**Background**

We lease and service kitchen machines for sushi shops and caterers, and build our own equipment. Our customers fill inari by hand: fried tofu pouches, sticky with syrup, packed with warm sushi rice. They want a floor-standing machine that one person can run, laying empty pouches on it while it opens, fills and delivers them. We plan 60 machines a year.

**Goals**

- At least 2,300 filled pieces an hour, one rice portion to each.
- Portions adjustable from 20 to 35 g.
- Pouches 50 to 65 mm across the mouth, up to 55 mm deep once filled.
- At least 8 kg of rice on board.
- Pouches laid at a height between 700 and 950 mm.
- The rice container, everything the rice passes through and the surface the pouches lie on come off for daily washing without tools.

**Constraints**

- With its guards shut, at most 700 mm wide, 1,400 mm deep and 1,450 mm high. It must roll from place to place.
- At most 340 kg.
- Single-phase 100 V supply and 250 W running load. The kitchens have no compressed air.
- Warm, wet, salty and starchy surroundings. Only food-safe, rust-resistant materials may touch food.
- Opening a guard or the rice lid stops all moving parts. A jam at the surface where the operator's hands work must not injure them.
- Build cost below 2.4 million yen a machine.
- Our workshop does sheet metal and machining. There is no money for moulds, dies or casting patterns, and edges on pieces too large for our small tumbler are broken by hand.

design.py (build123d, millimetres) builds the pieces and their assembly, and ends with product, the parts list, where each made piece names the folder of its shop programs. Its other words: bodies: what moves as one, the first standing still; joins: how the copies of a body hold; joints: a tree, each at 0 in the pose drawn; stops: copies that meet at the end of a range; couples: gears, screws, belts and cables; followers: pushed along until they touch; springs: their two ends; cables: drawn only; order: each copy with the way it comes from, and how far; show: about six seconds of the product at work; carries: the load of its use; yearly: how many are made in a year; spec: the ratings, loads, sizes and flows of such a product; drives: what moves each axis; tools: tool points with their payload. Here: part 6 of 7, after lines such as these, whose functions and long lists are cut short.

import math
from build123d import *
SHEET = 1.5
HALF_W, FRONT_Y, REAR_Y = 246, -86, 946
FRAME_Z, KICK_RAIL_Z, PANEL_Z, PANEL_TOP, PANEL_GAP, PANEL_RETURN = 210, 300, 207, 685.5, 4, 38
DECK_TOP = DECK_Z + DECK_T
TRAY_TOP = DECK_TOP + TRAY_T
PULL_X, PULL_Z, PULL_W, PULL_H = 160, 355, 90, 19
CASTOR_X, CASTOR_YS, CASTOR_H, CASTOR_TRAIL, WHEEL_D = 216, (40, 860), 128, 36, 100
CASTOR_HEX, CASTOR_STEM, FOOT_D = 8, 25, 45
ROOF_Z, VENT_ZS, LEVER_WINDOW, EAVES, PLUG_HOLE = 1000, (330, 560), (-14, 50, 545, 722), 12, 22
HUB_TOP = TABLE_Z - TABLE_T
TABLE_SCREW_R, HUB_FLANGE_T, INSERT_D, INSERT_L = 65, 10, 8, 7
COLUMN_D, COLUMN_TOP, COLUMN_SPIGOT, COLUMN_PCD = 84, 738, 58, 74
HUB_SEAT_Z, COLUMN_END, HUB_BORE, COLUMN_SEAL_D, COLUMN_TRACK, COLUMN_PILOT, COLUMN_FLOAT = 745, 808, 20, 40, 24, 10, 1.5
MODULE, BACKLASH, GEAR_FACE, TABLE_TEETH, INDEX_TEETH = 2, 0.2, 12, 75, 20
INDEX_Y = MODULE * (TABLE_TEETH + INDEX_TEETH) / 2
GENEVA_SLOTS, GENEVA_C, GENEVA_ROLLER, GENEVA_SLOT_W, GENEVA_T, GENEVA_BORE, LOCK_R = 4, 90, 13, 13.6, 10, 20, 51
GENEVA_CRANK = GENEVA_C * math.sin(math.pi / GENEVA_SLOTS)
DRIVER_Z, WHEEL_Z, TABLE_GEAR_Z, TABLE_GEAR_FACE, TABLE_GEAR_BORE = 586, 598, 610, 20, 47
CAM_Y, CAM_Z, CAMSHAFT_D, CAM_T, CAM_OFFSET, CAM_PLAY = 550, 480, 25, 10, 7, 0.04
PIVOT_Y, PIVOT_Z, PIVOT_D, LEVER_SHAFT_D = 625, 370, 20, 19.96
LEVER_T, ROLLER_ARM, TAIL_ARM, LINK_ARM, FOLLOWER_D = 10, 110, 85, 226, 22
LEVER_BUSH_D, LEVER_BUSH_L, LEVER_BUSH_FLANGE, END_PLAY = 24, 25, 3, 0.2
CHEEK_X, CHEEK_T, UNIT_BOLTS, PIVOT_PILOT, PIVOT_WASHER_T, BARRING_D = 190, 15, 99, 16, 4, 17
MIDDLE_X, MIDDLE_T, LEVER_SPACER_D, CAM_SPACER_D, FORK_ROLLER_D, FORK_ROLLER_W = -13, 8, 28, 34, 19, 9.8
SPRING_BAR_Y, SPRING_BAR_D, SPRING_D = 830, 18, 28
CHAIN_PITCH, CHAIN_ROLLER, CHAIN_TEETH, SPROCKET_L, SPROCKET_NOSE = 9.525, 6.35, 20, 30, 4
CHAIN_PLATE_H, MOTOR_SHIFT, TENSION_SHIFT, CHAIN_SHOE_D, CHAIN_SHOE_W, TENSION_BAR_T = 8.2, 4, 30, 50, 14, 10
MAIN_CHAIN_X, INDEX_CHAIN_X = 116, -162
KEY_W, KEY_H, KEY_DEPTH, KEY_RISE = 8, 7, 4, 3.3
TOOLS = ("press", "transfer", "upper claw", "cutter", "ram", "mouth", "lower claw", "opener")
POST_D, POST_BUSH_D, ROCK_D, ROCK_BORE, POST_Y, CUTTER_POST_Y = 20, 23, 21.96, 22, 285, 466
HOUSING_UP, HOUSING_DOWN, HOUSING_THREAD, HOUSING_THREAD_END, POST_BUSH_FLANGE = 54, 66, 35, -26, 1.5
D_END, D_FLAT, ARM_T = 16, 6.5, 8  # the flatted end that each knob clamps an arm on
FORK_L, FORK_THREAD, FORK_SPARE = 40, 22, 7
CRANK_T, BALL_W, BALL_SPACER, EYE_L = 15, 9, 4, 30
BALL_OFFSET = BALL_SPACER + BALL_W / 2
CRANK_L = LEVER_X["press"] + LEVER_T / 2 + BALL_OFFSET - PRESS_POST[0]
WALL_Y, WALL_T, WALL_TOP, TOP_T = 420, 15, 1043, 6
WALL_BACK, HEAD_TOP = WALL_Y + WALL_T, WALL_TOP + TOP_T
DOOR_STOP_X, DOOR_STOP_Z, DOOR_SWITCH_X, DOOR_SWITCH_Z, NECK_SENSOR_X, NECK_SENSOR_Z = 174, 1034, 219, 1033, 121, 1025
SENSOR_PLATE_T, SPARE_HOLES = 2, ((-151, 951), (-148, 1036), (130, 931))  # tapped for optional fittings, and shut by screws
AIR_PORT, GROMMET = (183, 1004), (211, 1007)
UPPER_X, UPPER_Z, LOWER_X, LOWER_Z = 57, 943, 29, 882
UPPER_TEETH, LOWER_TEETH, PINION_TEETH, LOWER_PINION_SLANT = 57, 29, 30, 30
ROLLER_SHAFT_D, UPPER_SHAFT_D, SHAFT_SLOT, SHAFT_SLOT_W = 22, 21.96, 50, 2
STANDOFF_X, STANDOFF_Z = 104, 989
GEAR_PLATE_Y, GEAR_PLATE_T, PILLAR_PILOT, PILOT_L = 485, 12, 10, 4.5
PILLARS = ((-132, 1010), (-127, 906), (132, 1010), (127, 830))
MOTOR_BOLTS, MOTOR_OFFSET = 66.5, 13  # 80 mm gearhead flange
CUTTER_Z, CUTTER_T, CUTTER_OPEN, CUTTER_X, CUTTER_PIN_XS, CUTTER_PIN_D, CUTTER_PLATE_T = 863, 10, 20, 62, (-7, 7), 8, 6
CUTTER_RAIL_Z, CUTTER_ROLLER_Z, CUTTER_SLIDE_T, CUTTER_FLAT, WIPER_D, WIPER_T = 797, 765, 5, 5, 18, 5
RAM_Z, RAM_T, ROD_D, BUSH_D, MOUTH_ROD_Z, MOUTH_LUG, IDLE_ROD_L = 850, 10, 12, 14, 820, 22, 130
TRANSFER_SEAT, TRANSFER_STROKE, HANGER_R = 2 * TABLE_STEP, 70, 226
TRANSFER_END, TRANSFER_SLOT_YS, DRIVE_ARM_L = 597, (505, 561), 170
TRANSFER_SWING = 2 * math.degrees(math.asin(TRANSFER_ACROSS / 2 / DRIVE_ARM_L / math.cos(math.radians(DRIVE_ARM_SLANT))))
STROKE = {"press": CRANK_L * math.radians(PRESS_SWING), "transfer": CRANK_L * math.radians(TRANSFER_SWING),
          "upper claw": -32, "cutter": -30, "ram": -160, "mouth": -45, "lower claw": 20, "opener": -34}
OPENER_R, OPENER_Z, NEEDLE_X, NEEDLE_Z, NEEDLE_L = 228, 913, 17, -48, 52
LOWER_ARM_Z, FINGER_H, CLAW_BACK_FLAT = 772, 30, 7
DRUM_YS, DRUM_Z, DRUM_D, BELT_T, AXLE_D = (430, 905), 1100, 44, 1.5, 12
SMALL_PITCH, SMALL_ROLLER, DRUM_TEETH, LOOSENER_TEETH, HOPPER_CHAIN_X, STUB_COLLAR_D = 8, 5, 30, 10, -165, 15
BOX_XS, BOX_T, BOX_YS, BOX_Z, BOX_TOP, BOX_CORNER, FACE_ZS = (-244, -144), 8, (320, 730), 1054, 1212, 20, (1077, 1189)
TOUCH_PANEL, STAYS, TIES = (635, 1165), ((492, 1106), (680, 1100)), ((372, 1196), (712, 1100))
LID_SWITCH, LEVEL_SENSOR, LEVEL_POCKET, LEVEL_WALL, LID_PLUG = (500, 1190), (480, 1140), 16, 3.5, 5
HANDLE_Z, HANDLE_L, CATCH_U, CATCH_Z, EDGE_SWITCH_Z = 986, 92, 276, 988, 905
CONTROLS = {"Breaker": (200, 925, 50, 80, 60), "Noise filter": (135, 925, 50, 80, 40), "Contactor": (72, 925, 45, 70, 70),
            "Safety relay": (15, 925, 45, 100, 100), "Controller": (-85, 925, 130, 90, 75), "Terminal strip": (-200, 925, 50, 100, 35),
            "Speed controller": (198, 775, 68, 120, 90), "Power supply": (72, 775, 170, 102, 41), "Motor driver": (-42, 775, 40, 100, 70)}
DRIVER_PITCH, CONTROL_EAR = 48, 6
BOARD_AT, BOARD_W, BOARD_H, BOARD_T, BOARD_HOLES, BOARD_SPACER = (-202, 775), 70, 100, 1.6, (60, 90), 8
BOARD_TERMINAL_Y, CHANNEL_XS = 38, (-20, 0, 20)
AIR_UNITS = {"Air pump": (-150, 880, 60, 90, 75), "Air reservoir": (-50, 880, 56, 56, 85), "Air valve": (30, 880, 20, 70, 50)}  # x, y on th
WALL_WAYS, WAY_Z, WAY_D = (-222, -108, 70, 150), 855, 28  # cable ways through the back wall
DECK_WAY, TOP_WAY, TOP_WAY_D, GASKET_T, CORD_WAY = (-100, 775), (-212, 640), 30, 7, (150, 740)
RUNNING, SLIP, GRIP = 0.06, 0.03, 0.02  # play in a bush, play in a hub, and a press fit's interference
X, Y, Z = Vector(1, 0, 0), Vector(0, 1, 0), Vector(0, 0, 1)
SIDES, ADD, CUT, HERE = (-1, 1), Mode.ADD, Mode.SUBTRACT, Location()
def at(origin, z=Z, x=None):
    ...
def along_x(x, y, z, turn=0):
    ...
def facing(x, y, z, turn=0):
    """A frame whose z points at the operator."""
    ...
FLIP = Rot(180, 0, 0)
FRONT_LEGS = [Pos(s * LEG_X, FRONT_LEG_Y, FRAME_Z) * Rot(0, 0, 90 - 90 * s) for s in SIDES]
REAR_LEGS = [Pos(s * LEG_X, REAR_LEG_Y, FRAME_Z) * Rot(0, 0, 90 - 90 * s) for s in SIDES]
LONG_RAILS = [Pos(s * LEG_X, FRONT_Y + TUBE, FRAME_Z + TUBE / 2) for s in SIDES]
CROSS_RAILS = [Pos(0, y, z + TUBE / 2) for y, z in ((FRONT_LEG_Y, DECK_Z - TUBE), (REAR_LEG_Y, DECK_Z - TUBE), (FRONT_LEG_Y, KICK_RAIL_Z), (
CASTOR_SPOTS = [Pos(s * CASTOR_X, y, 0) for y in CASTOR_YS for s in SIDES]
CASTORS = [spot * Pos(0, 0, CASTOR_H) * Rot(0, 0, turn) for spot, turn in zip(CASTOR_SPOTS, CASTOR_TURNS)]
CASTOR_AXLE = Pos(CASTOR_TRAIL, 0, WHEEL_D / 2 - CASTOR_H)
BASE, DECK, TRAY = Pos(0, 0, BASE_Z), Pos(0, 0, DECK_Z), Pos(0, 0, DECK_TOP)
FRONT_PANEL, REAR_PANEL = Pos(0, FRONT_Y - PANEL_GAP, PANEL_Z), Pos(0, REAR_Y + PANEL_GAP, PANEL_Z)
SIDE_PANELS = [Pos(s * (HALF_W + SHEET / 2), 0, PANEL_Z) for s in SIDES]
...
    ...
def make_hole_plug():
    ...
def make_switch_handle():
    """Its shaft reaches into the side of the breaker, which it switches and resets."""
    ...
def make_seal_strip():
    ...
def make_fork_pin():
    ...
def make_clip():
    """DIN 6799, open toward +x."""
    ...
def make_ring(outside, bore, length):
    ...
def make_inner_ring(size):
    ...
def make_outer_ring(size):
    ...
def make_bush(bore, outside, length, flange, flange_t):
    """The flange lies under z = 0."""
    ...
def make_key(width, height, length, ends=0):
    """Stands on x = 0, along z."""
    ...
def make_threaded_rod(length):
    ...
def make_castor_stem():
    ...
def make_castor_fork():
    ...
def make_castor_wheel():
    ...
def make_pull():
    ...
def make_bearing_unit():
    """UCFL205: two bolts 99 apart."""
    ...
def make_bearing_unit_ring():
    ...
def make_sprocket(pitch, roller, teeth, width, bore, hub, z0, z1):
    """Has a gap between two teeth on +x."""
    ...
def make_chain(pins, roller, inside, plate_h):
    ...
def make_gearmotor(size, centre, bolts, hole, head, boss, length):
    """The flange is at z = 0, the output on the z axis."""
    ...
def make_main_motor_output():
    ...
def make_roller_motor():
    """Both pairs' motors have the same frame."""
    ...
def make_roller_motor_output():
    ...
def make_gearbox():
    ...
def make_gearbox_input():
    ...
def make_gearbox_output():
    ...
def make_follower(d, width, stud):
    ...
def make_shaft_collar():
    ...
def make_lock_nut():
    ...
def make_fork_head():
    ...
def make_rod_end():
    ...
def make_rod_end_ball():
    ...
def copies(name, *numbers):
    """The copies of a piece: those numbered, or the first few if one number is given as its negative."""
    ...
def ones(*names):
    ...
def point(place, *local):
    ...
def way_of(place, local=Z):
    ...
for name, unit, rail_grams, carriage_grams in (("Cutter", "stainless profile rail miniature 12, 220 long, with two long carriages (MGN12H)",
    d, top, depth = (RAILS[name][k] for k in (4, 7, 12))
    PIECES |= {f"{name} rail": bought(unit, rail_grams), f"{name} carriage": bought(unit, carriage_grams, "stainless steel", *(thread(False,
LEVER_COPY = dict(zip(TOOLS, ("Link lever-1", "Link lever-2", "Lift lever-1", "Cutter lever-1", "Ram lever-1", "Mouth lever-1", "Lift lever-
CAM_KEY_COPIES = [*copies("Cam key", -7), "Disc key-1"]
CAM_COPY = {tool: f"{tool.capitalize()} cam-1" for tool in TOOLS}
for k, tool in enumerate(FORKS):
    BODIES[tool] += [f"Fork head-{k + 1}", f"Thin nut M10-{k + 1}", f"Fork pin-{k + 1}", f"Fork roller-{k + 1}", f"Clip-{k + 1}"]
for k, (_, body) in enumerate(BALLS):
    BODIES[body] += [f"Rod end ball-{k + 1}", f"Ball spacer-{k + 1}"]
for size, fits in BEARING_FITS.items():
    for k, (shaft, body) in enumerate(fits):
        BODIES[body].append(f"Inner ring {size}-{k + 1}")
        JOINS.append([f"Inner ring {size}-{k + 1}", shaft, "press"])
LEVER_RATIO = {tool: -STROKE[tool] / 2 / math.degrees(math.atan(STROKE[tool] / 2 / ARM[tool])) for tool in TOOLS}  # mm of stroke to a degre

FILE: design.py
COUPLES = [
    # over their small swings, the rollers in their slots and the links move in proportion to the levers
    *({"follows": tool, "drive": f"{tool} lever", "ratio": LEVER_RATIO[tool], "between": [f"Fork roller-{k + 1}", LEVER_COPY[tool]]} for k, tool in enumerate(FORKS)),
    *({"follows": f"{hand} cutter", "drive": "cutter", "ratio": CUTTER_OPEN / STROKE["cutter"], "between": [f"Index roller-{k + 2}", "Cutter plate-1"]} for k, hand in enumerate(HANDS)),
    *({"follows": f"{tool} link", "drive": f"{tool} lever", "ratio": 1, "between": [f"Rod end-{2 * k + 2}", f"Rod end ball-{2 * k + 2}"]} for k, tool in enumerate(ROCKERS)),
    *({"follows": tool, "drive": f"{tool} lever", "ratio": math.degrees(LEVER_RATIO[tool] / CRANK_L), "between": [f"Rod end ball-{2 * k + 2}", f"Rod end-{2 * k + 2}"]} for k, tool in enumerate(ROCKERS)),
    {"follows": "pusher", "drive": "transfer", "ratio": TRANSFER_STROKE / TRANSFER_SWING, "between": ["Transfer arm-1", "Index roller-4"]},
    {"follows": "main motor", "drive": "camshaft", "between": ["Drive sprocket-1", "Cam sprocket-2"], "belt": "Main chain-1"},
    {"follows": "gearbox input", "drive": "camshaft", "between": ["Drive sprocket-2", "Cam sprocket-1"], "belt": "Index chain-1"},
    {"follows": "geneva driver", "drive": "gearbox input", "ratio": 1, "between": ["Gearbox output-1", "Gearbox input-1"], "unit": True},
    {"follows": "table", "drive": "geneva wheel", "ratio": -INDEX_TEETH / TABLE_TEETH, "between": ["Table gear-1", "Index pinion-1"]},
    {"follows": "upper left", "drive": "upper right", "ratio": -1, "between": ["Upper gear-1", "Upper gear-2"]},
    {"follows": "upper motor", "drive": "upper right", "ratio": -UPPER_TEETH / PINION_TEETH, "between": ["Motor pinion-1", "Upper gear-2"]},
    {"follows": "lower right", "drive": "lower left", "ratio": -1, "between": ["Lower gear-2", "Lower gear-1"]},
    {"follows": "lower motor", "drive": "lower left", "ratio": -LOWER_TEETH / PINION_TEETH, "between": ["Motor pinion-2", "Lower gear-1"]},
    {"follows": "rear drum", "drive": "conveyor", "between": ["Rear drum-1", "Front drum-1"], "belt": "Belt-1"},
    {"follows": "loosener", "drive": "conveyor", "between": ["Loosener sprocket-1", "Drum sprocket-1"], "belt": "Hopper chain-1"}]
FOLLOWERS = [
    *({"joint": f"{tool} lever", "between": [f"Cam follower-{k + 1}", CAM_COPY[tool]], "toward": 1} for k, tool in enumerate(TOOLS)),
    {"joint": "blade", "between": ["Blade crank-1", "Mouth guide-1"], "toward": 1},  # on the way back it lies on the ram's head
    {"joint": "geneva wheel", "between": ["Geneva wheel-1", "Index roller-1", "Geneva driver-1"], "pushed": True}]


def put(what, way=None, travel=40, **more):
    """One step: a copy, or several that don't touch, or a group (@name)."""
    return [{"put": [what] if isinstance(what, str) else list(what), **({"from": tuple(way), "travel": travel} if way else {}), **more}]


def in_turn(names, way, travel=40):
    return [step for name in names for step in put(name, way, travel)]


def group(name, *steps):
    return [{"group": name, "steps": sum(steps, [])}]


def fix(*sets, back=False):
    """Screws go in head last; pins from their far end, or from the near one."""
    steps = []
    for fixings in sets:
        ways = {}
        for name, place in zip(fixings.copies, fixings.places):
            ways.setdefault(tuple(round(c * (-1 if back else 1), 6) for c in way_of(place)), []).append(name)
        steps += [step for way, names in ways.items() for step in put(names, way, fixings.length + 4)]
    return steps


def bearings(size, numbers, way, travel=25):
    return [step for k in numbers for step in put([f"Inner ring {size}-{k}", f"Outer ring {size}-{k}"], way, travel)]


def steps_for(make_steps, items):
    return [step for k, item in enumerate(items) for step in make_steps(k + 1, item)]


def keyed(key, hub, way=X):
    return put(key, Y, 20) + put(hub, way, 300)


def cam_steps(k, tool):
    """Lever and cam go on their shafts from the nearer end; the one nearer to the middle cheek goes first."""
    cam, lever = keyed(CAM_KEY_COPIES[k - 1], CAM_COPY[tool], X if k > 4 else -X), put(f"@{tool} lever", X if k > 4 else -X, 300)
    return lever + cam if k > 4 else cam + lever


def lever_steps(k, tool):
    steps = put(LEVER_COPY[tool]) + put(f"Lever bush-{k}", -X) + put(f"Cam follower-{k}", X) + in_turn([f"Ball spacer-{k + 4}", f"Wide washer-{k}"], X) + fix(SPRING_SCREWS[tool])
    if tool not in ROCKERS:
        return group(f"{tool} lever", steps)
    near, far, way = 2 * k - 1, 2 * k, LINK_WAY[tool]
    return (group(f"{tool} link", put(f"{tool.capitalize()} link-1"), put(f"Thin nut M6-{near}", -way, 20), put(f"Thin nut M6-{far}", way, 20),
                  put([f"Rod end-{near}", f"Rod end ball-{near}"], -way, 20), put([f"Rod end-{far}", f"Rod end ball-{far}"], way, 20))
            + group(f"{tool} lever", steps, in_turn([f"Ball spacer-{near}", f"@{tool} link"], X), fix(BALL_SCREWS[near - 1])))


def fork_steps(k, tool):
    return put(f"Fork pin-{k}", way_of(FORK_PINS[tool]), 26) + put(f"Clip-{k}", way_of(FORK_PINS[tool], -X), 15)


def crank_steps(k, tool):
    return put(f"Ball spacer-{2 * k}", -X, 170) + put(f"Crank-{k}", -X, 180) + fix(BALL_SCREWS[2 * k - 1])


def door_steps(k, hand):
    door, name = DOORS[k - 1], f"{hand.capitalize()} door"
    sensors = (put("Pouch sensor-1", way_of(POUCH_SENSOR, -X)) + fix(POUCH_SENSOR_SCREWS) + put("Piece sensor-1", way_of(PIECE_SENSOR, -X)) + fix(PIECE_SENSOR_SCREWS)) * (k == 2)
    screw = (fix(STRIP_SCREW) + put("Nut M4-7", way_of(STRIP_NUT), 10)) * (k == 1)
    return group(name.lower(), put(f"{name}-1"), put(f"{name} strip-1", Z, 160), put(f"{name} top-1", Z), screw, put(f"Handle-{k}", way_of(HANDLES[k - 1], X)), fix(HANDLE_SCREWS[k - 1]),
                 put(("Magnet catch-1", "Strike-1")[k - 1], way_of(CATCHES[k - 1]), 15), fix(CATCH_SCREWS[k - 1]),
                 put(("Edge magnet-1", "Edge switch-1")[k - 1], way_of(EDGES[k - 1]), 15), fix(EDGE_SCREWS[k - 1]), sensors,
                 put(f"Switch magnet-{k}", way_of(MAGNETS[k - 1]), 15), fix(MAGNET_SCREWS[k - 1]), put(copies("Nut M3", 2 * k - 1, 2 * k), way_of(MAGNETS[k - 1], -Z), 10))


def hang_door(k, hand):
    return (put(f"@{hand} door", way_of(DOORS[k - 1], X), 80) + fix(LEAF_SCREWS[k - 1]) + put(copies("Nut M4", *range(3 * k - 2, 3 * k + 1)), way_of(LEAF_NUTS[3 * k - 1]), 10))


ORDER = [
    # frame and castors
    *put("Long rail-1"), *put("Front leg-1", -Y), *put("Rear leg-1", Y), *put(copies("Deck rail", -2) + copies("Kick rail", -2), X), *put(["Front leg-2", "Rear leg-2"], X),
    *put("Long rail-2", X, 60), *put(copies("Castor foot", -4), -Z), *fix(BASE_NUTS, DECK_NUTS, FRONT_NUTS, REAR_NUTS, GUARD_NUTS),
    *steps_for(lambda k, _: put([f"Castor {piece}-{k}" for piece in ("stem", "fork", "wheel")], -Z, 50), CASTORS), *put("Base plate-1", path=[(0, -50, 0), (0, 0, 760)]), *fix(BASE_SCREWS),
    # camshaft and levers, from the middle cheek outward
    *steps_for(lever_steps, TOOLS), *group("sleeve", put("Bearing sleeve-1"), bearings(6806, [1], -X)),
    *group("cam box", put("Middle cheek-1"), put("@sleeve", X), put("Lever spacer-4", X), put("Camshaft-1", X, 270), put("Lever shaft-1", X, 230),
           *(cam_steps(k, TOOLS[k - 1]) + put(f"Cam spacer-{k}", -X, 300) + put(f"Lever spacer-{k - 1}" if k > 1 else "Left lever spacer-1", -X, 300) for k in (4, 3, 2, 1)),
           keyed("Sprocket key-1", "Cam sprocket-1", -X),
           *(cam_steps(k, TOOLS[k - 1]) + put(f"Cam spacer-{k}", X, 300) + put(f"Lever spacer-{k}" if k < 7 else "Long lever spacer-1", X, 300) for k in (5, 6, 7)),
           keyed("Sprocket key-2", "Cam sprocket-2"), put("Cam spacer-8", X, 200), cam_steps(8, "opener"), in_turn(ones("Right lever spacer", "Timing disc", "Shaft collar"), X, 100),
           fix(*CAM_SET_SCREWS, BARRING_SCREW), put("Cheek-1", -X, 60), put("Spring bar-1", X), put("Cheek-2", X, 60), put("Washer M10-1", X), put("Washer M10-2", -X), fix(PIVOT_SCREWS, SPRING_BAR_SCREWS),
           put(["Bearing unit-1", "Bearing unit ring-1"], -X), put(["Bearing unit-2", "Bearing unit ring-2"], X), fix(UNIT_SCREWS, *UNIT_SET_SCREWS), put("Timing sensor-1", X), put("Sensor nut-1", X),
           put([copy for name, places in SPRING_PLACES.items() for copy in copies(name, -len(places))], -Z)),
    *put("@cam box", Z, 750), *fix(CHEEK_FOOT_SCREWS, MIDDLE_FOOT_SCREWS),
    # deck with the main motor, tray and housings
    *group("deck", put("Deck-1"), put("Motor plate-1", -Z), put("Motor clamp-1", Z), fix(MOTOR_PLATE_SCREWS), put(ones("Main motor", "Main motor output"), -X, 50), fix(MAIN_MOTOR_SCREWS),
           put("Drive sprocket-1", X), fix(DRIVE_SET_SCREWS[0]), put("Tension bar-1", -Z), fix(TENSION_BAR_SCREWS), put("Deck grommet-1", Z),
           put(copies("Guide post", 3, 4, 5), Z), fix(SHELF_POST_SCREWS)),
    *put("@deck", Z, 570), *fix(DECK_SCREWS, CHEEK_HEAD_SCREWS, MIDDLE_HEAD_SCREWS), *put("Main chain-1", in_place="wound"),
    *group("tray", put("Tray-1"), in_turn(ones("Tray rim", "Rear rim"), Z)), *put("@tray", Z),
    *steps_for(lambda k, _: group(f"housing {k}", put(f"Post housing-{k}"), put(f"Post bush-{2 * k - 1}", Z), put(f"Post bush-{2 * k}", -Z)) + put(f"@housing {k}", Z, 80), HOUSINGS),
    *in_turn(copies("Lock nut", -6), -Z, 57), *steps_for(crank_steps, ROCKERS),
    *group("column housing", put("Column housing-1"), put("Column seal-1", Z)), *put("@column housing", Z), *fix(COLUMN_SCREWS),
    *put(copies("Guide post", -2), Z), *fix(GUIDE_POST_SCREWS),
    # indexer
    *group("column", put("Column-1"), put("Torque limiter-1", -Z, 100), fix(LIMITER_PIN), put("Table gear-1", -Z, 70), fix(TABLE_GEAR_SCREWS), bearings(6205, [1], -Z), bearings(6205, [2], Z, 120)),
    *group("geneva wheel", put("Index pinion-1"), put("Wheel key-1", X, 30), put("Geneva wheel-1", -Z, 50), bearings(6202, [3], -Z), bearings(6202, [4], Z)),
    *group("index head", put("Index head-1"), put("Trip sensor-1", -Z), fix(TRIP_SENSOR_SCREWS)),
    *group("indexer", put("Index plate-1"), put(ones("Gearbox", "Gearbox input", "Gearbox output"), -Z, 50), fix(GEARBOX_SCREWS),
           put("Drive sprocket-2", -X), fix(DRIVE_SET_SCREWS[1]), put("Geneva driver-1", Z), fix(DRIVER_SET_SCREW), put("Index roller-1", Z), put("@geneva wheel", Z, 50), put("@column", Z, 110),
           put(copies("Index pillar", -4), Z), put("@index head", Z, 160)),
    *put("@indexer", path=[(0, 0, -145), (0, 45, 0), (-450, 0, 0)]), *fix(INDEX_SCREWS), *put("Index chain-1", in_place="wound"),
    *put("Chain shoe-1", path=[(0, 0, 30), (0, 55, 0), (-150, 0, 0)]), *put("Large washer-3", -X), *fix(CHAIN_SHOE_SCREW), *in_turn(["Large washer-4", "Shoe nut-1"], X, 18),
    # posts
    *put(copies("Fork roller", -6), X, 11), *put(copies("Fork head", -4), Z), *steps_for(fork_steps, LIFTS), *put(copies("Thin nut M10", -4), Z, 10),
    *put(ones("Lower claw post", "Opener post", "Cutter post"), Z, 360), *put("Press shaft-1", Z, 160), *fix(CRANK_PINS[0]),
    # bulkhead, rollers and their drives
    *steps_for(lambda k, hand: group(f"{hand} slide", put(f"Cutter slide-{k}"), put(copies("Cutter pin", 2 * k - 1, 2 * k), -Y), put(f"Index roller-{k + 1}", Y)), HANDS),
    *steps_for(lambda k, hand: group(f"lower {hand}", put(f"Lower shaft-{k}"), bearings(6000, [k], Y, 70), put(f"Lower gear-{k}", Y, 70), fix(GEAR_PINS[k + 1])), HANDS),
    *steps_for(lambda k, hand: group(f"upper {hand}", put(f"Upper shaft-{k}"), bearings(6202, [k], Y, 80), put(f"Upper gear-{k}", Y, 70), fix(GEAR_PINS[k - 1]), bearings(6201, [k], Y)), HANDS),
    *group("bulkhead", put("Bulkhead-1"), put(copies("Short bush", -3) + copies("Door switch", -2) + ["Air fitting-1"], Y), put(copies("Gear pillar", -4), Y), fix(PILLAR_FRONT_SCREWS),
           put(copies("Standoff", -2) + copies("Rod wiper", -3) + copies("Cutter bed", -2) + copies("Door stop", -2) + copies("Sensor plate", -2) + ones("Air elbow", "Door gland"), -Y, 50),
           fix(SENSOR_PLATE_SCREWS, BLANKING_SCREWS), put(copies("Neck sensor", -2), -Y),
           fix(STANDOFF_SCREWS, STRAP_SCREWS, BED_SCREWS, DOOR_STOP_SCREWS, DOOR_SWITCH_SCREWS, NECK_SENSOR_SCREWS),
           put(["Cutter rail-1", *copies("Cutter carriage", -2)], Y), fix(CUTTER_RAIL_SCREWS), in_turn(["@left slide", "@right slide"], Y, 80), fix(*CUTTER_SLIDE_SCREWS), put("Cutter plate-1", Y, 60),
           in_turn([f"@{level} {hand}" for level in ("lower", "upper") for hand in HANDS], Y, 160),
           bearings(608, [1, 2], Y),  # pressed by the inner ring, with the shaft backed at its nose
           put(["Fixed leaf-1", "Door leaf-1"], -Y), put(["Fixed leaf-2", "Door leaf-2"], -Y), fix(HINGE_SCREWS)),
    *put("@bulkhead", Z, 320), *fix(BULKHEAD_SCREWS, CUTTER_SCREWS), *put("Seal strip-1", -Y, 20),
    *group("gear plate", put("Gear plate-1"), put(copies("Long bush", -3), -Y),
           steps_for(lambda k, motor: put(ones(motor, f"{motor} output"), Y, 50) + fix(ROLLER_MOTOR_SCREWS[k - 1]) + put(f"Motor pinion-{k}", -Y), ("Roller motor", "Metering motor")), fix(*PINION_SCREWS)),
    *put("@gear plate", path=[(0, 50, 0), (0, 0, 260)]), *fix(PILLAR_REAR_SCREWS),
    # ram, rollers and mouth
    *put(copies("Fork head", 5, 6), -Y), *fork_steps(5, "ram"), *fork_steps(6, "mouth"), *put(copies("Thin nut M10", 5, 6), -Y, 10),
    *put(ones("Ram rod", "Mouth rod", "Idle rod"), -Y, 340), *put("Ram head-1", -Y, 80),
    *group("liner", put("Roller liner-1"), put(copies("Upper seal", -2) + copies("Lower seal", -2), Y), fix(GUIDE_PINS)), *put("@liner", -Y, 90),
    *steps_for(lambda k, hand: group(f"{hand} cutter", put(f"{hand.capitalize()} cutter-1"), fix(CUTTER_PEGS[k - 1])) + put(f"@{hand} cutter", -Y, 80), HANDS),
    *steps_for(lambda k, shaft: put(f"Long key-{k + 1}", way_of(shaft, X), 20) + in_turn(copies("Roller half", 2 * k - 1, 2 * k), -Y, 70), UPPER_SHAFTS), *put(copies("Lower roller", -2), -Y, 70),
    *steps_for(lambda k, window: group(f"rice guide {k}", put(f"Rice guide-{k}"), put(f"Neck window-{k}", way_of(window, -Z), 50)) + put(f"@rice guide {k}", -Y, 70), NECK_WINDOWS),
    *put("Roller cover-1", -Y, 25), *put("Cover strap-1", Z, 20),
    *group("blade", put("Upper blade-1"), put("Blade crank-1", X, 65)),
    *group("mouth", put("Mouth-1"), put("Lower blade-1", -Z), fix(BLADE_SCREWS), in_turn(["@blade", "Mouth lid-1"], Z, 50), fix(MOUTH_LID_SCREWS)),
    *put("@mouth", -Y, 130), *put(copies("Washer M6", -2), -Y, 20), *fix(MOUTH_SCREWS), *put("Upper claw post-1", Z, 360),
    # table and stations
    *group("lower claw", put("Lower claw arm-1"), put("Claw finger-1", Z), fix(FINGER_SCREWS), put("Lower comb-1", Y), fix(LOWER_COMB_SCREWS)), *put("@lower claw", Z, 20), *put("Large washer-2", Z, 10), *fix(LOWER_ARM_SCREW),
    *put("Long key-1", X, 20), *put("Hub-1", Z, 90), *put("Large washer-1", Z), *fix(HUB_SCREW, *TABLE_PINS),
    *group("turntable", put("Turntable-1"), put(copies("Insert", -3), -Z, 15)), *put("@turntable", Z, 30),
    *steps_for(lambda k, spot: put(f"Thumb screw-{k}", path=[(0, 0, -20), tuple(Vector(spot) * 4)]), TABLE_SCREW_SPOTS),
    *group("guide", put("Guide arm-1"), put("Mouth guide-1", -X), fix(MOUTH_GUIDE_SCREWS)), *put("@guide", path=[(14, 0, 0), (0, 0, 60)]), *put(copies("Amber collar", 3, 4), Z), *put(copies("Short knob", -2), Z),
    *group("claw", put("Claw bracket-1"), put(ones("Claw bar", "Bumper"), -Y), fix(CLAW_BAR_SCREWS, BUMPER_SCREW), put("Claw block-1", Z), put("Claw pad-1", -Z), fix(CLAW_PAD_SCREWS),
           put("Upper comb-1", Y), fix(UPPER_COMB_SCREWS)),
    *put("@claw", -Y, 60), *fix(CLAW_SCREWS),
    *group("needles", put("Needle bar-1"), put(copies("Needle", -2), -Z, 30)),
    *group("opener", put("Opener arm-1"), put("Opener body-1", Z), fix(OPENER_BODY_SCREWS), put("Shield block-1", -Z), fix(SHIELD_BLOCK_SCREWS), put(copies("Needle spacer", -2), -Z),
           put("@needles", -Z), fix(NEEDLE_BAR_SCREWS), put("Opener pad-1", -Z), fix(OPENER_PAD_SCREW), put("Shield-1", -Z, 70), fix(SHIELD_SCREWS),
           put("Air branch-1", Z)),
    *put("@opener", Z, 110), *in_turn(ones("Amber collar", "Knob collar", "Long knob"), Z, 50),

    *group("press", put("Press bar-1"), put("Press drop-1", Z), fix(PRESS_BAR_SCREWS), put(ones("Press nose", "Press shoe"), -Z), fix(NOSE_SCREWS, SHOE_SCREWS), put("Press holder-1", Z), fix(HOLDER_SCREWS)),
    *put("@press", Z, 120), *in_turn(["Amber collar-2", "Knob collar-2", "Long knob-2"], Z, 50),
    *group("shelf", put("Shelf-1"), put(ones("Transfer rail", "Transfer carriage"), Z), fix(TRANSFER_RAIL_SCREWS)), *put("@shelf", Z, 130), *fix(SHELF_SCREWS),
    *put("Carriage plate-1", Y, 60), *fix(CARRIAGE_SCREWS),
    *group("transfer", put("Hanger-1"), put("Hanger plate-1", -Z), fix(HANGER_SCREW), in_turn(ones("Riser", "Ejector body"), -Z), fix(RISER_SCREWS),
           in_turn(ones("Flap", "Flap strip"), way_of(EJECTOR, -Y)), fix(FLAP_SCREWS), put("Ejector side-1", way_of(EJECTOR, -X)), put("Ejector side-2", way_of(EJECTOR, X)), fix(EJECTOR_SIDE_SCREWS),
           put("Pusher stem-1", -Z), fix(STEM_SCREWS), put("Pusher-1", -Z), fix(PUSHER_SCREWS), put("Transfer arm-1", Z), fix(TRANSFER_PINS[1])),
    *put("@transfer", -Y, 450), *fix(TRANSFER_ARM_SCREWS), *put("Transfer shaft-1", Z, 400), *fix(CRANK_PINS[1], back=True),
    *group("drive arm", put("Drive arm-1"), put("Index roller-4", -Z)), *put("@drive arm", Z), *fix(TRANSFER_PINS[0], back=True),
    # controls
    *group("back wall", put("Back wall-1"), put(copies("Wall grommet", -4), Y), put([f"{name}-{k + 1}" for name in CONTROLS for k in range(len(CONTROL_PLACES[name]))] + copies("Board spacer", -4), Y), put("Interface board-1", Y),
           fix(BOARD_SCREWS, *(screws for name in CONTROLS for screws in CONTROL_SCREWS[name]))),
    *put("@back wall", Z, 380), *fix(BACK_SCREWS), *put(ones(*AIR_UNITS, "Earth tag"), Z), *put("Lock washer-1", Z), *fix(EARTH_SCREW, *(CONTROL_SCREWS[name][0] for name in AIR_UNITS)),
    *group("head top", put("Head top-1"), put("Seal strip-2", -Z), put(copies("Hopper rail", -2), Z), fix(HOPPER_RAIL_SCREWS)), *put("@head top", Z), *fix(LID_SCREWS),
    # hopper and drive box
    *group("loosener", put("Loosener shaft-1"), put(copies("Spoke", -4), way_of(LOOSENER, X), 20), put("Spiral-1", way_of(LOOSENER, X), 20)),
    *group("service side", put("Service side-1"), put(copies("Long bush", 7, 8, 9), -X), put("Funnel-2", -X), put("Chute plate-2", X), fix(FUNNEL_SCREWS[1], CHUTE_PLATE_SCREWS)),
    *steps_for(lambda _, name: group(name.lower(), put(f"{name}-1"), fix(HOPPER_DOWELS[name]), put("Insert-4", X) * (name == "Hopper front")), HOPPER_DOWELS),
    *group("hopper", put("Hopper side-1"), put(copies("Long bush", 4, 5, 6), X), in_turn([*(f"@{name.lower()}" for name in HOPPER_DOWELS), "Funnel-1", *copies("Hopper tie", -3)], X, 260),
           put("Chute plate-1", -X), fix(HOPPER_FRONT_SCREWS, CHUTE_SCREWS, BELT_BED_SCREWS, HOPPER_BACK_SCREWS, HOPPER_TIE_SCREWS, SCRAPER_SCREW, FUNNEL_SCREWS[0]),
           in_turn([*ones("Front drum", "Rear drum"), "@loosener", "Belt-1"], X, 260), put("@service side", X, 60), fix(SERVICE_SCREWS)),
    *group("box shell", put("Box inner plate-1"), put("Box wrap-1", -X), put("Box gasket-1", -Z), put(copies("Short bush", 5, 6), -X), put(copies("Stay", -2), X), fix(STAY_SCREWS),
           put(ones("Lid switch", "Level sensor"), X, 60), put(copies("Sensor nut", 2, 3), -X)),
    *group("box face", put("Box face-1"), put(ones("Start button", "Reset button", "Stop button"), -Y), put(copies("Contact block", -3), Y)),
    *group("stub", put("Loosener stub-1"), put("Loosener sprocket-1", -X, 90), fix(HOPPER_SHAFT_PINS[1])),
    *group("box", put("Box outer plate-1"), put(["Short bush-4", *copies("Box tie", -2)], X), put(ones("Hopper motor", "Hopper motor output"), X), fix(HOPPER_MOTOR_SCREWS, TIE_SCREWS[0]),
           put("Touch panel-1", -X), fix(TOUCH_SCREWS), put("@stub", X), put("Drum sprocket-1", X, 60), fix(HOPPER_SHAFT_PINS[0]),
           put("Hopper chain-1", in_place="wound"), put("@box shell", X, 110), fix(TIE_SCREWS[1]), put(copies("Coupling", -2), X), fix(*HOPPER_SHAFT_PINS[2:]), put("@box face", -Y, 60), fix(FACE_SCREWS)),
    *put("@box", Z), *fix(BOX_FOOT_SCREWS), *put("Drip pan-1", Z), *put("@hopper", path=[(12.5, 0, 0), (0, 0, 260)]), *put(copies("Hopper clip", -2), X), *fix(CLIP_SCREWS),
    *group("hopper lid", put("Hopper lid-1"), put("Lid tab-1", -X), fix(LID_TAB_SCREWS), put("Switch magnet-3", -X), fix(MAGNET_SCREWS[2])), *put("@hopper lid", Z, 130),
    *put(copies("Lid keeper", -2), Y), *fix(LID_KEEPER_SCREWS),
    # doors and panels
    *put("Chain guard-1", -X, 500), *fix(GUARD_FRONT_SCREWS, GUARD_REAR_SCREWS),
    *group("switch cover", put("Head cover-2"), put("Switch handle-1", X), put("Switch nut-1", -X)),
    *steps_for(door_steps, HANDS), *put(["Side panel-1", "Head cover-1"], -X), *put("Side panel-2", X), *put("@switch cover", X), *fix(SIDE_SCREWS, COVER_SCREWS),
    *put(copies("Hole plug", 1, 3), -X), *put("Hole plug-2", X),
    *steps_for(hang_door, HANDS),
    *group("front panel", put("Front panel-1"), put(copies("Pull", -2), -Y)), *put("@front panel", -Y, 60), *fix(FRONT_SCREWS),
    *group("rear panel", put("Rear panel-1"), put("Gland-1", Y), put("Gland nut-1", -Y)), *put("@rear panel", Y, 60), *fix(REAR_SCREWS),
    *put("Roof-1", Y, 240), *fix(ROOF_SCREWS), *put("Mains plug-1", Z)]


def cable(d, finish, *corners, body="frame", frame=HERE, before=()):
    """Runs straight from corner to corner, and turns each at a little over three diameters' radius."""
    points = [(frame * Pos(c)).position for c in corners]
    ways = [(b - a).normalized() for a, b in zip(points, points[1:])]
    through = [(points[0], ways[0])]
    for p, a, b in zip(points[1:], ways, ways[1:]):
        lead = 3.5 * d * math.tan(math.radians(a.get_angle(b)) / 2)
        through += [(p - a * lead, a), (p + b * lead, b)]
    return {"d": d, "finish": finish, "through": [*before, *([body, tuple(p), tuple(way)] for p, way in (*through, (points[-1], ways[-1])))]}


def terminal(name, dx=0, dz=0, copy=0):
    """A spot on the face of a control, from its middle."""
    x, z, _, _, depth = CONTROLS[name]
    return x - copy * DRIVER_PITCH + dx, BACK_FACE + depth, z + dz


def board_terminal(x, y):
    return point(BOARD, x, y, BOARD_T)


def jumper(d, finish, start, end, y):
    """From face to face, standing out to y."""
    return cable(d, finish, start, (start[0], y, start[2]), (end[0], y, end[2]), end)


def into_head(d, finish, start, y, way, dx, dz, *onward):
    """From a face out to y, and forward through one of the back wall's ways."""
    x, z = WALL_WAYS[way] + dx, WAY_Z + dz
    return cable(d, finish, start, (start[0], y, start[2]), (x, y, z), (x, onward[0], z), *onward[1:])


POWER, SIGNAL, AIR = "black rubber", "#8a8d90 plastic", "#e6e8e4 plastic"
UPPER_MOTOR_END, LOWER_MOTOR_END = (point(place, MOTOR_OFFSET, 0, -96) for place in ROLLER_MOTORS)
BUTTON_Y = BOX_YS[0] - SHEET + 48
# Rails. 100 V, 2.5 A over a cycle and 5 A at peak: plug, cord, breaker (the main switch, with its handle on the right cover), filter; from there the contactor,
# speed controller and main motor (2 A), and the power supply (3 A at peak). Earth: cord to the stud on the deck.
# 200 V three-phase, 0.8 A: the speed controller, an inverter, to the main motor, which so holds the camshaft back while the springs drive it.
# 24 V, 14 A, of which 11.2 A at peak: power supply to the terminal strip; from there controller, touch panel, sensors, safety relay and contactor coil (1 A),
# and, each through a 6 A contact of its own in the safety relay, the interface board (1.2 A) and the three drivers (3 A each at their limit).
# Drivers 1, 2 and 3 feed the upper, lower and hopper motors; each cable carries the Hall signals too. The interface board switches the main motor's brake, the air pump and the air valve.
# The controller reads the start and reset buttons and the timing, trip, pouch, piece, level and neck sensors, and runs the drivers, the speed controller and the board.
# The neck sensors start and stop the conveyor; the rollers turn only while the cutters are open; the trip sensor stops the machine when the table's limiter lets go (39 N at the rim).
# The stop button, edge switch, door switches and lid switch lie in series on the safety relay, which drops the contactor, the drivers and the board, so that the brake falls in.
# Each cable has all the cores of its unit, and ends on the unit's face
CABLES = [
    cable(8, POWER, point(PLUG), (CORD_WAY[0], 1015, 8), (CORD_WAY[0], 1015, CORD_WAY[1]), (CORD_WAY[0], 885, CORD_WAY[1]), (190, 885, 905), terminal("Breaker", -10, -20)),
    cable(3, "#5f9b3a plastic", (190, 845, 901), (190, 845, 880), (140, 845, 850), (140, EARTH_STUD[1], 700), (60, EARTH_STUD[1], DECK_TOP + 2.5), (20, EARTH_STUD[1], DECK_TOP + 2.5)),
    jumper(5, POWER, terminal("Breaker", 0, 25), terminal("Noise filter", 10, 25), 820),
    jumper(5, POWER, terminal("Noise filter", -10, 20), terminal("Contactor", 8, 20), 828),
    jumper(5, POWER, terminal("Noise filter", -10, -25), terminal("Power supply", 53, 25), 800),
    jumper(5, POWER, terminal("Contactor", 8, -20), terminal("Speed controller", -18, 30), 858),
    jumper(5, POWER, terminal("Power supply", -60, 30), terminal("Terminal strip", 15, -38), 890),
    jumper(5, POWER, terminal("Terminal strip", 10, 40), terminal("Safety relay", 0, 40), 862),
    jumper(3.5, SIGNAL, terminal("Safety relay", 5, 20), terminal("Contactor", -12, 20), 852),
    *(jumper(4, POWER, terminal("Safety relay", 7 - 7 * k, -42), terminal("Motor driver", 10, 42, k), 854 + 6 * k) for k in range(3)),
    *(jumper(4, SIGNAL, terminal("Controller", 32 - 42 * k, -36), terminal("Motor driver", -11, 42, k), 828) for k in range(3)),
    jumper(4, POWER, terminal("Terminal strip", 15, 25), terminal("Controller", -55, 25), 828),
    jumper(4, SIGNAL, terminal("Controller", 55, 10), terminal("Speed controller", -18, 48), 900),
    jumper(4, POWER, terminal("Safety relay", -7, -28), board_terminal(-15, BOARD_TERMINAL_Y), 906),
    jumper(4, SIGNAL, terminal("Controller", -58, -15), board_terminal(15, BOARD_TERMINAL_Y), 836),
    cable(7, POWER, terminal("Speed controller", -10, -45), (188, 852, 730), (135, 852, 730), (100, 818, 713), (DECK_WAY[0] - 4, 818, 713), (DECK_WAY[0] - 4, DECK_WAY[1] - 6, 713),
          (DECK_WAY[0] - 4, DECK_WAY[1] - 6, 531)),
    cable(4, POWER, board_terminal(CHANNEL_XS[0], -BOARD_TERMINAL_Y), (-182, 772, 737), (-182, 772, 705), (DECK_WAY[0] - 7, 779, 705), (DECK_WAY[0] - 7, 779, 600), (-130, 790, 570), (-130, 790, 541)),
    cable(4, SIGNAL, terminal("Controller", 50, -25), (-35, 828, 900), (-15, 828, 850), (-15, 828, 702), (-15, 778, 702), (DECK_WAY[0] + 6, 778, 702), (DECK_WAY[0] + 6, 778, 640), (-60, 720, 640), (241, 720, 640),
          (241, TIMING_SENSOR[0] - 30, 640), (241, TIMING_SENSOR[0] - 30, CAM_Z), (241, *TIMING_SENSOR), point(SENSORS[0], 0, 0, SENSOR_L)),
    cable(3.5, SIGNAL, terminal("Controller", 58, -25), (-27, 836, 900), (-8, 836, 850), (-8, 836, 696), (-8, 783, 696), (-60, 783, 708), (DECK_WAY[0], 783, 708), (DECK_WAY[0], 783, 650), (-60, 726, 650),
          (234, 726, 650), (234, 120, 650), (75, 120, 650), point(TRIP_SENSOR, 46, 0, -4), point(TRIP_SENSOR, 28, 0, -4)),
    cable(3.5, POWER, board_terminal(CHANNEL_XS[1], -BOARD_TERMINAL_Y), (-202, 860, 737), (-180, 860, 737)),
    cable(3.5, POWER, board_terminal(CHANNEL_XS[2], -BOARD_TERMINAL_Y), (-222, 890, 737), (-222, 890, 830), (30, 890, 830), (30, 890, 736)),
    into_head(6, POWER, terminal("Motor driver", 10, 10), 875, 3, -5, -4, 670, (UPPER_MOTOR_END[0], 670, UPPER_MOTOR_END[2]), UPPER_MOTOR_END),
    into_head(6, POWER, terminal("Motor driver", 0, 10, 1), 842, 1, -4, -3, 680, (LOWER_MOTOR_END[0], 640, LOWER_MOTOR_END[2]), LOWER_MOTOR_END),
    into_head(6, POWER, terminal("Motor driver", -8, 20, 2), 848, 0, 6, -4, 632, (-212, 632, DRUM_Z), (-212, 580, DRUM_Z)),
    into_head(5, SIGNAL, terminal("Controller", -58, 5), 856, 0, -3, -7, 640, (-222, 640, TOUCH_PANEL[1] - 31.5)),
    *(into_head(3.5, SIGNAL, start, 800 + 22 * k, 0, dx, dz, 650 - 5 * k, (x, 650 - 5 * k, 1020), (x, 650 - 5 * k, 1138 + 4 * k), (x, 410, 1138 + 4 * k), *end) for k, (start, dx, dz, x, end) in enumerate((
        (terminal("Terminal strip", -12, -15), -8, 0, -210, ((-215, 390, 1150), (-215, BUTTON_Y, 1150))),
        (terminal("Terminal strip", 0, -15), -2, 1, -206, ((-182, 390, 1150), (-182, BUTTON_Y, 1150))),
        (terminal("Terminal strip", 10, -5), 4, 4, -202, ((-186, 385, 1146), (-186, 385, 1101), (-186, BUTTON_Y, 1101)))))),
    into_head(3.5, SIGNAL, terminal("Terminal strip", -18, 10), 786, 0, -4, 7, 690, (-228, 690, DOOR_SWITCH_Z), (-DOOR_SWITCH_X, 480, DOOR_SWITCH_Z), (-DOOR_SWITCH_X, WALL_Y + 28, DOOR_SWITCH_Z)),
    into_head(3.5, SIGNAL, terminal("Safety relay", 6, -10), 868, 3, 5, 6, 700, (DOOR_SWITCH_X, 700, DOOR_SWITCH_Z), (DOOR_SWITCH_X, WALL_Y + 28, DOOR_SWITCH_Z)),
    *(into_head(3.5, SIGNAL, terminal("Controller", 10 + 12 * s, -12), 880, way, 5, 5, 675, (s * NECK_SENSOR_X, 675, NECK_SENSOR_Z), (s * NECK_SENSOR_X, WALL_Y - SENSOR_PLATE_T, NECK_SENSOR_Z)) for s, way in zip(SIDES, (1, 2))),
    into_head(3.5, SIGNAL, terminal("Safety relay", -12, 30), 874, 0, 1, 8, 646, (-214, 646, 1020), (-214, 646, 1090), (-194, 620, LID_SWITCH[1]), (-194, *LID_SWITCH), point(SENSORS[1], 0, 0, SENSOR_L)),
    into_head(3.5, SIGNAL, terminal("Controller", -45, 12), 864, 0, 8, 1, 634, (-204, 634, 1020), (-204, 634, 1090), (-185, 610, LEVEL_SENSOR[1]), (-185, *LEVEL_SENSOR), point(SENSORS[2], 0, 0, LEVEL_SENSOR_L)),
    into_head(6, POWER, terminal("Controller", 40, 0), 912, 3, 5, -4, 640, (GROMMET[0], 640, GROMMET[1]), (GROMMET[0], WALL_Y - 22, GROMMET[1])),
    cable(5, POWER, (80, -8, 1028), (225, -8, 1028), point(DOORS[1].inverse() * PIECE_SENSOR, -12, 3, 38), point(DOORS[1].inverse() * PIECE_SENSOR, -12, 3, 16),
          body="right door", frame=DOORS[1], before=[["frame", (GROMMET[0], WALL_Y - 22, GROMMET[1]), tuple(-Y)]]),
    cable(4, POWER, point(DOORS[1].inverse() * PIECE_SENSOR, -12, -3, 8), (272, -80, 998), (272, -90, 935), (259, -148, 925), (259, -148, 895), body="right door", frame=DOORS[1]),
    cable(3.5, POWER, point(DOORS[1].inverse() * PIECE_SENSOR, -16, -3, 13), (268, -84, 1003), (CATCH_U - 2, -225, 1003), (CATCH_U, -225, EDGE_SWITCH_Z), point(DOORS[1].inverse() * EDGES[1], 0, 0, 5),
          body="right door", frame=DOORS[1]),
    cable(6, AIR, (-120, 880, 720), (-78, 880, 720)),
    cable(6, AIR, (-22, 880, 710), (20, 880, 710)),
    cable(6, AIR, (40, 900, 715), (WALL_WAYS[2] - 4, 900, 715), (WALL_WAYS[2] - 4, 900, WAY_Z - 4), (WALL_WAYS[2] - 4, 620, WAY_Z - 4), (WALL_WAYS[2] - 4, 620, AIR_PORT[1]),
          (AIR_PORT[0], 620, AIR_PORT[1]), (AIR_PORT[0], WALL_BACK + 16, AIR_PORT[1])),
    {"d": 6, "finish": AIR, "through": [["frame", point(AIR_ELBOW, 11, 0, 10), way_of(AIR_ELBOW, X)], ["frame", (160, 370, 1029), (-0.35, -0.93, -0.05)], ["opener", point(AIR_BRANCH, 0, 0, 44), tuple(-Z)]]},
    *(cable(3, AIR, (s * 11, 0, 70), (s * 25, 0, 70), (s * 25, 0, 40), (s * NEEDLE_X, 0, 18), (s * NEEDLE_X, 0, NEEDLE_Z + NEEDLE_L), body="opener", frame=OPENER) for s in SIDES)]


if __name__ == "__main__":
    def each(piece, places):
        return [place * piece for place in places]

    def lever_spacers(name):
        length, xs = LEVER_SPACERS[name]
        return each(make_lever_spacer(round(length, 1)), [PIVOT * Pos(0, 0, x) for x in xs])

    def big_sprocket(bore, hub, length):
        return make_sprocket(CHAIN_PITCH, CHAIN_ROLLER, CHAIN_TEETH, 5.3, bore, hub, -SPROCKET_NOSE, length - SPROCKET_NOSE)

    def small_sprocket(teeth, hub):
        return make_sprocket(SMALL_PITCH, SMALL_ROLLER, teeth, 2.8, AXLE_D, hub, -17, 1.4)

    assembly = Compound(children=[
        *each(make_front_leg(), FRONT_LEGS),  # Front leg
        *each(make_rear_leg(), REAR_LEGS),  # Rear leg
        *each(make_long_rail(), LONG_RAILS),  # Long rail
        *each(make_deck_rail(), CROSS_RAILS[:2]),  # Deck rail
        *each(make_kick_rail(), CROSS_RAILS[2:]),  # Kick rail
        *each(make_castor_foot(), [spot * Pos(0, 0, CASTOR_H + CASTOR_HEX) for spot in CASTOR_SPOTS]),  # Castor foot
        *each(make_castor_stem(), CASTORS),  # Castor stem
        *each(make_castor_fork(), CASTORS),  # Castor fork
        *each(make_castor_wheel(), [castor * CASTOR_AXLE * Rot(90, 0, 0) for castor in CASTORS]),  # Castor wheel
        BASE * make_base_plate(),  # Base plate-1
        GUARD * make_chain_guard(),  # Chain guard-1
        DECK * make_deck(),  # Deck-1
        TRAY * make_tray(),  # Tray-1
        Pos(0, 0, TRAY_TOP) * make_tray_rim(),  # Tray rim-1
        Pos(0, 0, TRAY_TOP) * make_rear_rim(),  # Rear rim-1
        *each(make_seal_strip(), SEAL_STRIPS),  # Seal strip
        FRONT_PANEL * make_front_panel(),  # Front panel-1
        REAR_PANEL * make_rear_panel(),  # Rear panel-1
        *each(make_side_panel(), SIDE_PANELS),  # Side panel
        *each(make_head_cover(), HEAD_COVERS),  # Head cover
        ROOF * make_roof(),  # Roof-1
        *each(make_hole_plug(), HOLE_PLUGS),  # Hole plug
        SWITCH_HANDLE * make_switch_handle(),  # Switch handle-1
        SWITCH_HANDLE * Pos(0, 0, -SHEET) * FLIP * make_nut(PLUG_HOLE, 27, 4),  # Switch nut-1
        *each(make_pull(), [Pos(s * PULL_X, FRONT_Y - PANEL_GAP, PULL_Z) for s in SIDES]),  # Pull
        BULKHEAD * make_bulkhead(),  # Bulkhead-1
        BACK_WALL * make_back_wall(),  # Back wall-1
        HEAD_LID * make_head_top(),  # Head top-1
        *each(make_door_stop(), DOOR_STOPS),  # Door stop
        *each(make_cheek(), CHEEKS),  # Cheek
        MIDDLE_CHEEK * make_middle_cheek(),  # Middle cheek-1
        BEARING_SLEEVE * make_bearing_sleeve(),  # Bearing sleeve-1
        *each(make_ring(25, 10.5, PIVOT_WASHER_T), [place * FLIP for place in PIVOT_SCREWS.places]),  # Washer M10
        *each(make_bearing_unit(), UNITS),  # Bearing unit
        *each(make_bearing_unit_ring(), UNITS),  # Bearing unit ring
        CAMSHAFT * make_camshaft(),  # Camshaft-1
        CAMS["press"] * make_cam("press"),  # Press cam-1
        CAMS["transfer"] * make_cam("transfer"),  # Transfer cam-1
        CAMS["upper claw"] * make_cam("upper claw"),  # Upper claw cam-1
        CAMS["cutter"] * make_cam("cutter"),  # Cutter cam-1
        CAMS["ram"] * make_cam("ram"),  # Ram cam-1
        CAMS["mouth"] * make_cam("mouth"),  # Mouth cam-1
        CAMS["lower claw"] * make_cam("lower claw"),  # Lower claw cam-1
        CAMS["opener"] * make_cam("opener"),  # Opener cam-1
        *each(make_key(KEY_W, KEY_H, CAM_T), CAM_KEYS[:7]),  # Cam key
        CAM_KEYS[7] * make_key(KEY_W, KEY_H, CAM_T + DISC_T),  # Disc key-1
        *each(make_key(KEY_W, KEY_H, SPROCKET_L), [place * KEY_FLOOR * Pos(0, 0, -SPROCKET_NOSE) for place in CAM_SPROCKETS]),  # Sprocket key
        *each(make_cam_spacer(), [CAMSHAFT * Pos(0, 0, x) for x in CAM_SPACER_XS]),  # Cam spacer
        CAMSHAFT * Pos(0, 0, DISC_X) * make_timing_disc(),  # Timing disc-1
        CAM_COLLAR * make_shaft_collar(),  # Shaft collar-1
        *each(big_sprocket(CAMSHAFT_D, 45, SPROCKET_L), CAM_SPROCKETS),  # Cam sprocket

        *each(big_sprocket(15, 35, 17), DRIVE_SPROCKETS),  # Drive sprocket
        CAM_SPROCKETS[1] * make_chain(MAIN_PINS, CHAIN_ROLLER, 5.7, CHAIN_PLATE_H),  # Main chain-1
        along_x(INDEX_CHAIN_X, CAM_Y, CAM_Z, INDEX_LINE) * make_chain(INDEX_PINS, CHAIN_ROLLER, 5.7, CHAIN_PLATE_H),  # Index chain-1
        MAIN_MOTOR * make_motor_plate(),  # Motor plate-1
        MOTOR_CLAMP * make_motor_clamp(),  # Motor clamp-1
        MAIN_MOTOR * make_gearmotor(90, (0, 18), 73.6, 8.5, 68, 34, 235),  # Main motor-1
        MAIN_OUTPUT * make_main_motor_output(),  # Main motor output-1
        along_x(-CHEEK_X, PIVOT_Y, PIVOT_Z) * make_lever_shaft(),  # Lever shaft-1
        along_x(-CHEEK_X, SPRING_BAR_Y, SPRING_Z) * make_spring_bar(),  # Spring bar-1
        *each(make_lever("press"), [LEVERS[tool] for tool in ROCKERS]),  # Link lever
        *each(make_lever("opener"), [LEVERS[tool] for tool in LIFTS[:3]]),  # Lift lever
        LEVERS["cutter"] * make_lever("cutter"),  # Cutter lever-1
        LEVERS["ram"] * make_lever("ram"),  # Ram lever-1
        LEVERS["mouth"] * make_lever("mouth"),  # Mouth lever-1
        *each(make_bush(PIVOT_D, LEVER_BUSH_D, LEVER_BUSH_L, 30, LEVER_BUSH_FLANGE), [LEVERS[tool] * Pos(0, 0, -LEVER_T / 2) for tool in TOOLS]),  # Lever bush
        *each(make_follower(FOLLOWER_D, 12, 10), [LEVERS[tool] * Pos(0, ROLLER_ARM, LEVER_T / 2) for tool in TOOLS]),  # Cam follower
        *lever_spacers("Lever spacer"),  # Lever spacer
        *lever_spacers("Long lever spacer"),  # Long lever spacer
        *lever_spacers("Left lever spacer"),  # Left lever spacer
        *lever_spacers("Right lever spacer"),  # Right lever spacer
        *each(make_spring("Ram spring"), SPRING_PLACES["Ram spring"]),  # Ram spring
        *each(make_spring("Cutter spring"), SPRING_PLACES["Cutter spring"]),  # Cutter spring
        *each(make_spring("Mouth spring"), SPRING_PLACES["Mouth spring"]),  # Mouth spring
        *each(make_spring("Transfer spring"), SPRING_PLACES["Transfer spring"]),  # Transfer spring
        *each(make_spring("Tool spring"), SPRING_PLACES["Tool spring"]),  # Tool spring
        *each(make_spring("Return spring"), SPRING_PLACES["Return spring"]),  # Return spring
        *each(make_ring(18, 6.4, WASHER_T), [post * Pos(0, 0, BALL_SPACER) for post in SPRING_POSTS.values()]),  # Wide washer
        CHAIN_SHOE * make_tension_bar(),  # Tension bar-1
        CHAIN_SHOE * make_chain_shoe(),  # Chain shoe-1
        CHAIN_SHOE * Pos(0, 0, CHAIN_SHOE_W + 2) * make_nut(8, 13, 6.8),  # Shoe nut-1
        INDEX_PLATE * make_index_plate(),  # Index plate-1
        INDEX_HEAD * make_index_head(),  # Index head-1
        *each(make_index_pillar(), [Pos(*spot, INDEX_TOP) for spot in INDEX_SPOTS]),  # Index pillar
        GEARBOX_AT * make_gearbox(),  # Gearbox-1
        DRIVE_SPROCKETS[1] * make_gearbox_input(),  # Gearbox input-1
        DRIVER * make_gearbox_output(),  # Gearbox output-1
        DRIVER * make_geneva_driver(),  # Geneva driver-1
        *each(make_follower(GENEVA_ROLLER, 9, 5), [DRIVER * Pos(GENEVA_CRANK, 0, 10), *CUTTER_ROLLERS, DRIVE_ARM * Pos(0, -DRIVE_ARM_L, 0) * FLIP]),  # Index roller
        Pos(0, INDEX_Y, WHEEL_Z) * make_geneva_wheel(),  # Geneva wheel-1
        Pos(6.5, INDEX_Y, WHEEL_Z - 1) * make_key(6, 6, 10, 3),  # Wheel key-1
        INDEX_SHAFT * make_index_pinion(),  # Index pinion-1
        TABLE_GEAR * make_table_gear(),  # Table gear-1
        TABLE_GEAR * make_torque_limiter(),  # Torque limiter-1
        TRIP_SENSOR * make_trip_sensor(),  # Trip sensor-1
        Pos(0, 0, COLUMN_Z) * make_column(),  # Column-1
        COLUMN * make_column_housing(),  # Column housing-1
        Pos(0, 0, COLUMN_TOP - 7) * make_ring(COLUMN_SEAL_D, COLUMN_TRACK, 7),  # Column seal-1
        TABLE * make_hub(),  # Hub-1
        TABLE * make_turntable(),  # Turntable-1
        *each(make_ring(INSERT_D, 5, INSERT_L), [*(Pos(*spot, HUB_TOP) for spot in TABLE_SCREW_SPOTS), FRONT_INSERT]),  # Insert
        *each(make_thumb_screw(5, 16), [Pos(*spot, HUB_TOP - HUB_FLANGE_T) * FLIP for spot in TABLE_SCREW_SPOTS]),  # Thumb screw
        *each(make_key(6, 6, 40, 3), [Pos(HUB_BORE / 2 - 3.5, 0, HUB_SEAT_Z + 10), *(shaft * Pos(7.5, 0, ROLLER_START + 5.5) for shaft in UPPER_SHAFTS)]),  # Long key
        *each(make_ring(24, 8.4, 2), [Pos(0, 0, COLUMN_END + 0.5), Pos(*POST_XY["lower claw"], LOWER_ARM_Z + ARM_T), CHAIN_SHOE_SCREW.places[0] * FLIP,
                                      CHAIN_SHOE * Pos(0, 0, CHAIN_SHOE_W)]),  # Large washer
        *each(make_inner_ring(6000), BEARINGS[6000]),  # Inner ring 6000
        *each(make_outer_ring(6000), BEARINGS[6000]),  # Outer ring 6000
        *each(make_inner_ring(6202), BEARINGS[6202]),  # Inner ring 6202
        *each(make_outer_ring(6202), BEARINGS[6202]),  # Outer ring 6202
        *each(make_inner_ring(6205), BEARINGS[6205]),  # Inner ring 6205
        *each(make_outer_ring(6205), BEARINGS[6205]),  # Outer ring 6205
        *each(make_inner_ring(608), BEARINGS[608]),  # Inner ring 608
        *each(make_outer_ring(608), BEARINGS[608]),  # Outer ring 608
        *each(make_inner_ring(6201), BEARINGS[6201]),  # Inner ring 6201
        *each(make_outer_ring(6201), BEARINGS[6201]),  # Outer ring 6201
        *each(make_inner_ring(6806), BEARINGS[6806]),  # Inner ring 6806
        *each(make_outer_ring(6806), BEARINGS[6806]),  # Outer ring 6806
        *each(make_post_housing(), HOUSINGS.values()),  # Post housing
        *each(make_bush(POST_D, POST_BUSH_D, 21.5, 30, POST_BUSH_FLANGE), POST_BUSHES),  # Post bush
        *each(make_lock_nut(), LOCK_NUTS),  # Lock nut
        *each(make_fork_head(), FORKS.values()),  # Fork head
        *each(make_fork_pin(), FORK_PINS.values()),  # Fork pin
        *each(make_ring(FORK_ROLLER_D, 10, FORK_ROLLER_W), FORK_ROLLERS),  # Fork roller
        *each(make_clip(), [pin * Pos(0, 0, -CLIP_Z - 1) for pin in FORK_PINS.values()]),  # Clip
        *each(make_nut(10, 16, 5), [fork * Pos(0, 0, FORK_L) for fork in FORKS.values()]),  # Thin nut M10
        POSTS["upper claw"] * make_upper_claw_post(),  # Upper claw post-1
        POSTS["lower claw"] * make_lower_claw_post(),  # Lower claw post-1
        POSTS["opener"] * make_opener_post(),  # Opener post-1
        POSTS["cutter"] * make_cutter_post(),  # Cutter post-1
        POSTS["ram"] * make_ram_rod(),  # Ram rod-1
        POSTS["mouth"] * make_mouth_rod(),  # Mouth rod-1
        facing(RODS[2][0], WALL_Y - GAP, MOUTH_ROD_Z) * make_idle_rod(),  # Idle rod-1
        HOUSINGS["press"] * make_press_shaft(),  # Press shaft-1
        HOUSINGS["transfer"] * make_transfer_shaft(),  # Transfer shaft-1
        *each(make_crank(), CRANKS.values()),  # Crank
        *each(make_rod_end(), EYES),  # Rod end
        *each(make_rod_end_ball(), [ball for ball, _ in BALLS]),  # Rod end ball
        *each(make_ball_spacer(), [*(ball * Pos(0, 0, -BALL_OFFSET) for ball, _ in BALLS), *SPRING_POSTS.values()]),  # Ball spacer
        *each(make_nut(6, 10, 3.2), [eye * Pos(0, 0, EYE_L) for eye in EYES]),  # Thin nut M6
        EYES[0] * Pos(0, 0, EYE_L - 10) * FLIP * make_threaded_rod(LINK_ROD_L["press"]),  # Press link-1
        EYES[2] * Pos(0, 0, EYE_L - 10) * FLIP * make_threaded_rod(LINK_ROD_L["transfer"]),  # Transfer link-1
        *each(make_bush(ROD_D, BUSH_D, 15, 20, 1), LONG_BUSHES),  # Long bush
        *each(make_bush(ROD_D, BUSH_D, 9, 20, 1), SHORT_BUSHES),  # Short bush
        *each(make_ring(WIPER_D, ROD_D - RUNNING, WIPER_T), [at((x, WALL_Y, z), Y) for x, z in RODS]),  # Rod wiper
        GEAR_PLATE * make_gear_plate(),  # Gear plate-1
        *each(make_gear_pillar(), [facing(x, GEAR_PLATE_Y, z) for x, z in PILLARS]),  # Gear pillar
        *each(make_upper_shaft(), UPPER_SHAFTS),  # Upper shaft
        *each(make_lower_shaft(), LOWER_SHAFTS),  # Lower shaft
        *each(make_lower_roller(), LOWER_SHAFTS),  # Lower roller
        *each(make_upper_gear(), UPPER_GEARS),  # Upper gear
        *each(make_lower_gear(), LOWER_GEARS),  # Lower gear
        *each(make_motor_pinion(), PINIONS),  # Motor pinion
        ROLLER_MOTORS[0] * make_roller_motor(),  # Roller motor-1
        ROLLER_OUTPUTS[0] * make_roller_motor_output(),  # Roller motor output-1
        ROLLER_MOTORS[1] * make_roller_motor(),  # Metering motor-1
        ROLLER_OUTPUTS[1] * make_roller_motor_output(),  # Metering motor output-1
        *each(make_roller_half(), ROLLER_HALVES),  # Roller half
        LINER * make_roller_liner(),  # Roller liner-1
        *each(make_ring(35, ROLLER_SHAFT_D, 7), [facing(s * UPPER_X, WALL_Y, UPPER_Z) for s in SIDES]),  # Upper seal
        *each(make_ring(22, 12, 7), [facing(s * LOWER_X, WALL_Y, LOWER_Z) for s in SIDES]),  # Lower seal
        COVER * make_roller_cover(),  # Roller cover-1
        COVER * make_cover_strap(),  # Cover strap-1
        *each(make_standoff(), [facing(s * STANDOFF_X, WALL_Y, STANDOFF_Z) for s in SIDES]),  # Standoff
        *each(make_rice_guide(), RICE_GUIDES),  # Rice guide
        *each(make_neck_window(), NECK_WINDOWS),  # Neck window
        CUTTERS[0] * make_cutter(-1),  # Left cutter-1
        CUTTERS[1] * make_cutter(1),  # Right cutter-1
        *each(make_cutter_pin(), CUTTER_PINS),  # Cutter pin
        *each(make_cutter_slide(), CUTTER_SLIDES),  # Cutter slide
        CUTTER_RAIL * make_rail("Cutter"),  # Cutter rail-1
        *each(make_carriage("Cutter"), CUTTER_CARRIAGES),  # Cutter carriage
        CUTTER_PLATE * make_cutter_plate(),  # Cutter plate-1
        *each(make_cutter_bed(), BEDS),  # Cutter bed
        MOUTH * make_mouth(),  # Mouth-1
        *each(make_ring(12, 6.4, WASHER_T), [place * FLIP for place in MOUTH_SCREWS.places]),  # Washer M6
        MOUTH * make_mouth_lid(),  # Mouth lid-1
        MOUTH * make_lower_blade(),  # Lower blade-1
        BLADE * make_upper_blade(),  # Upper blade-1
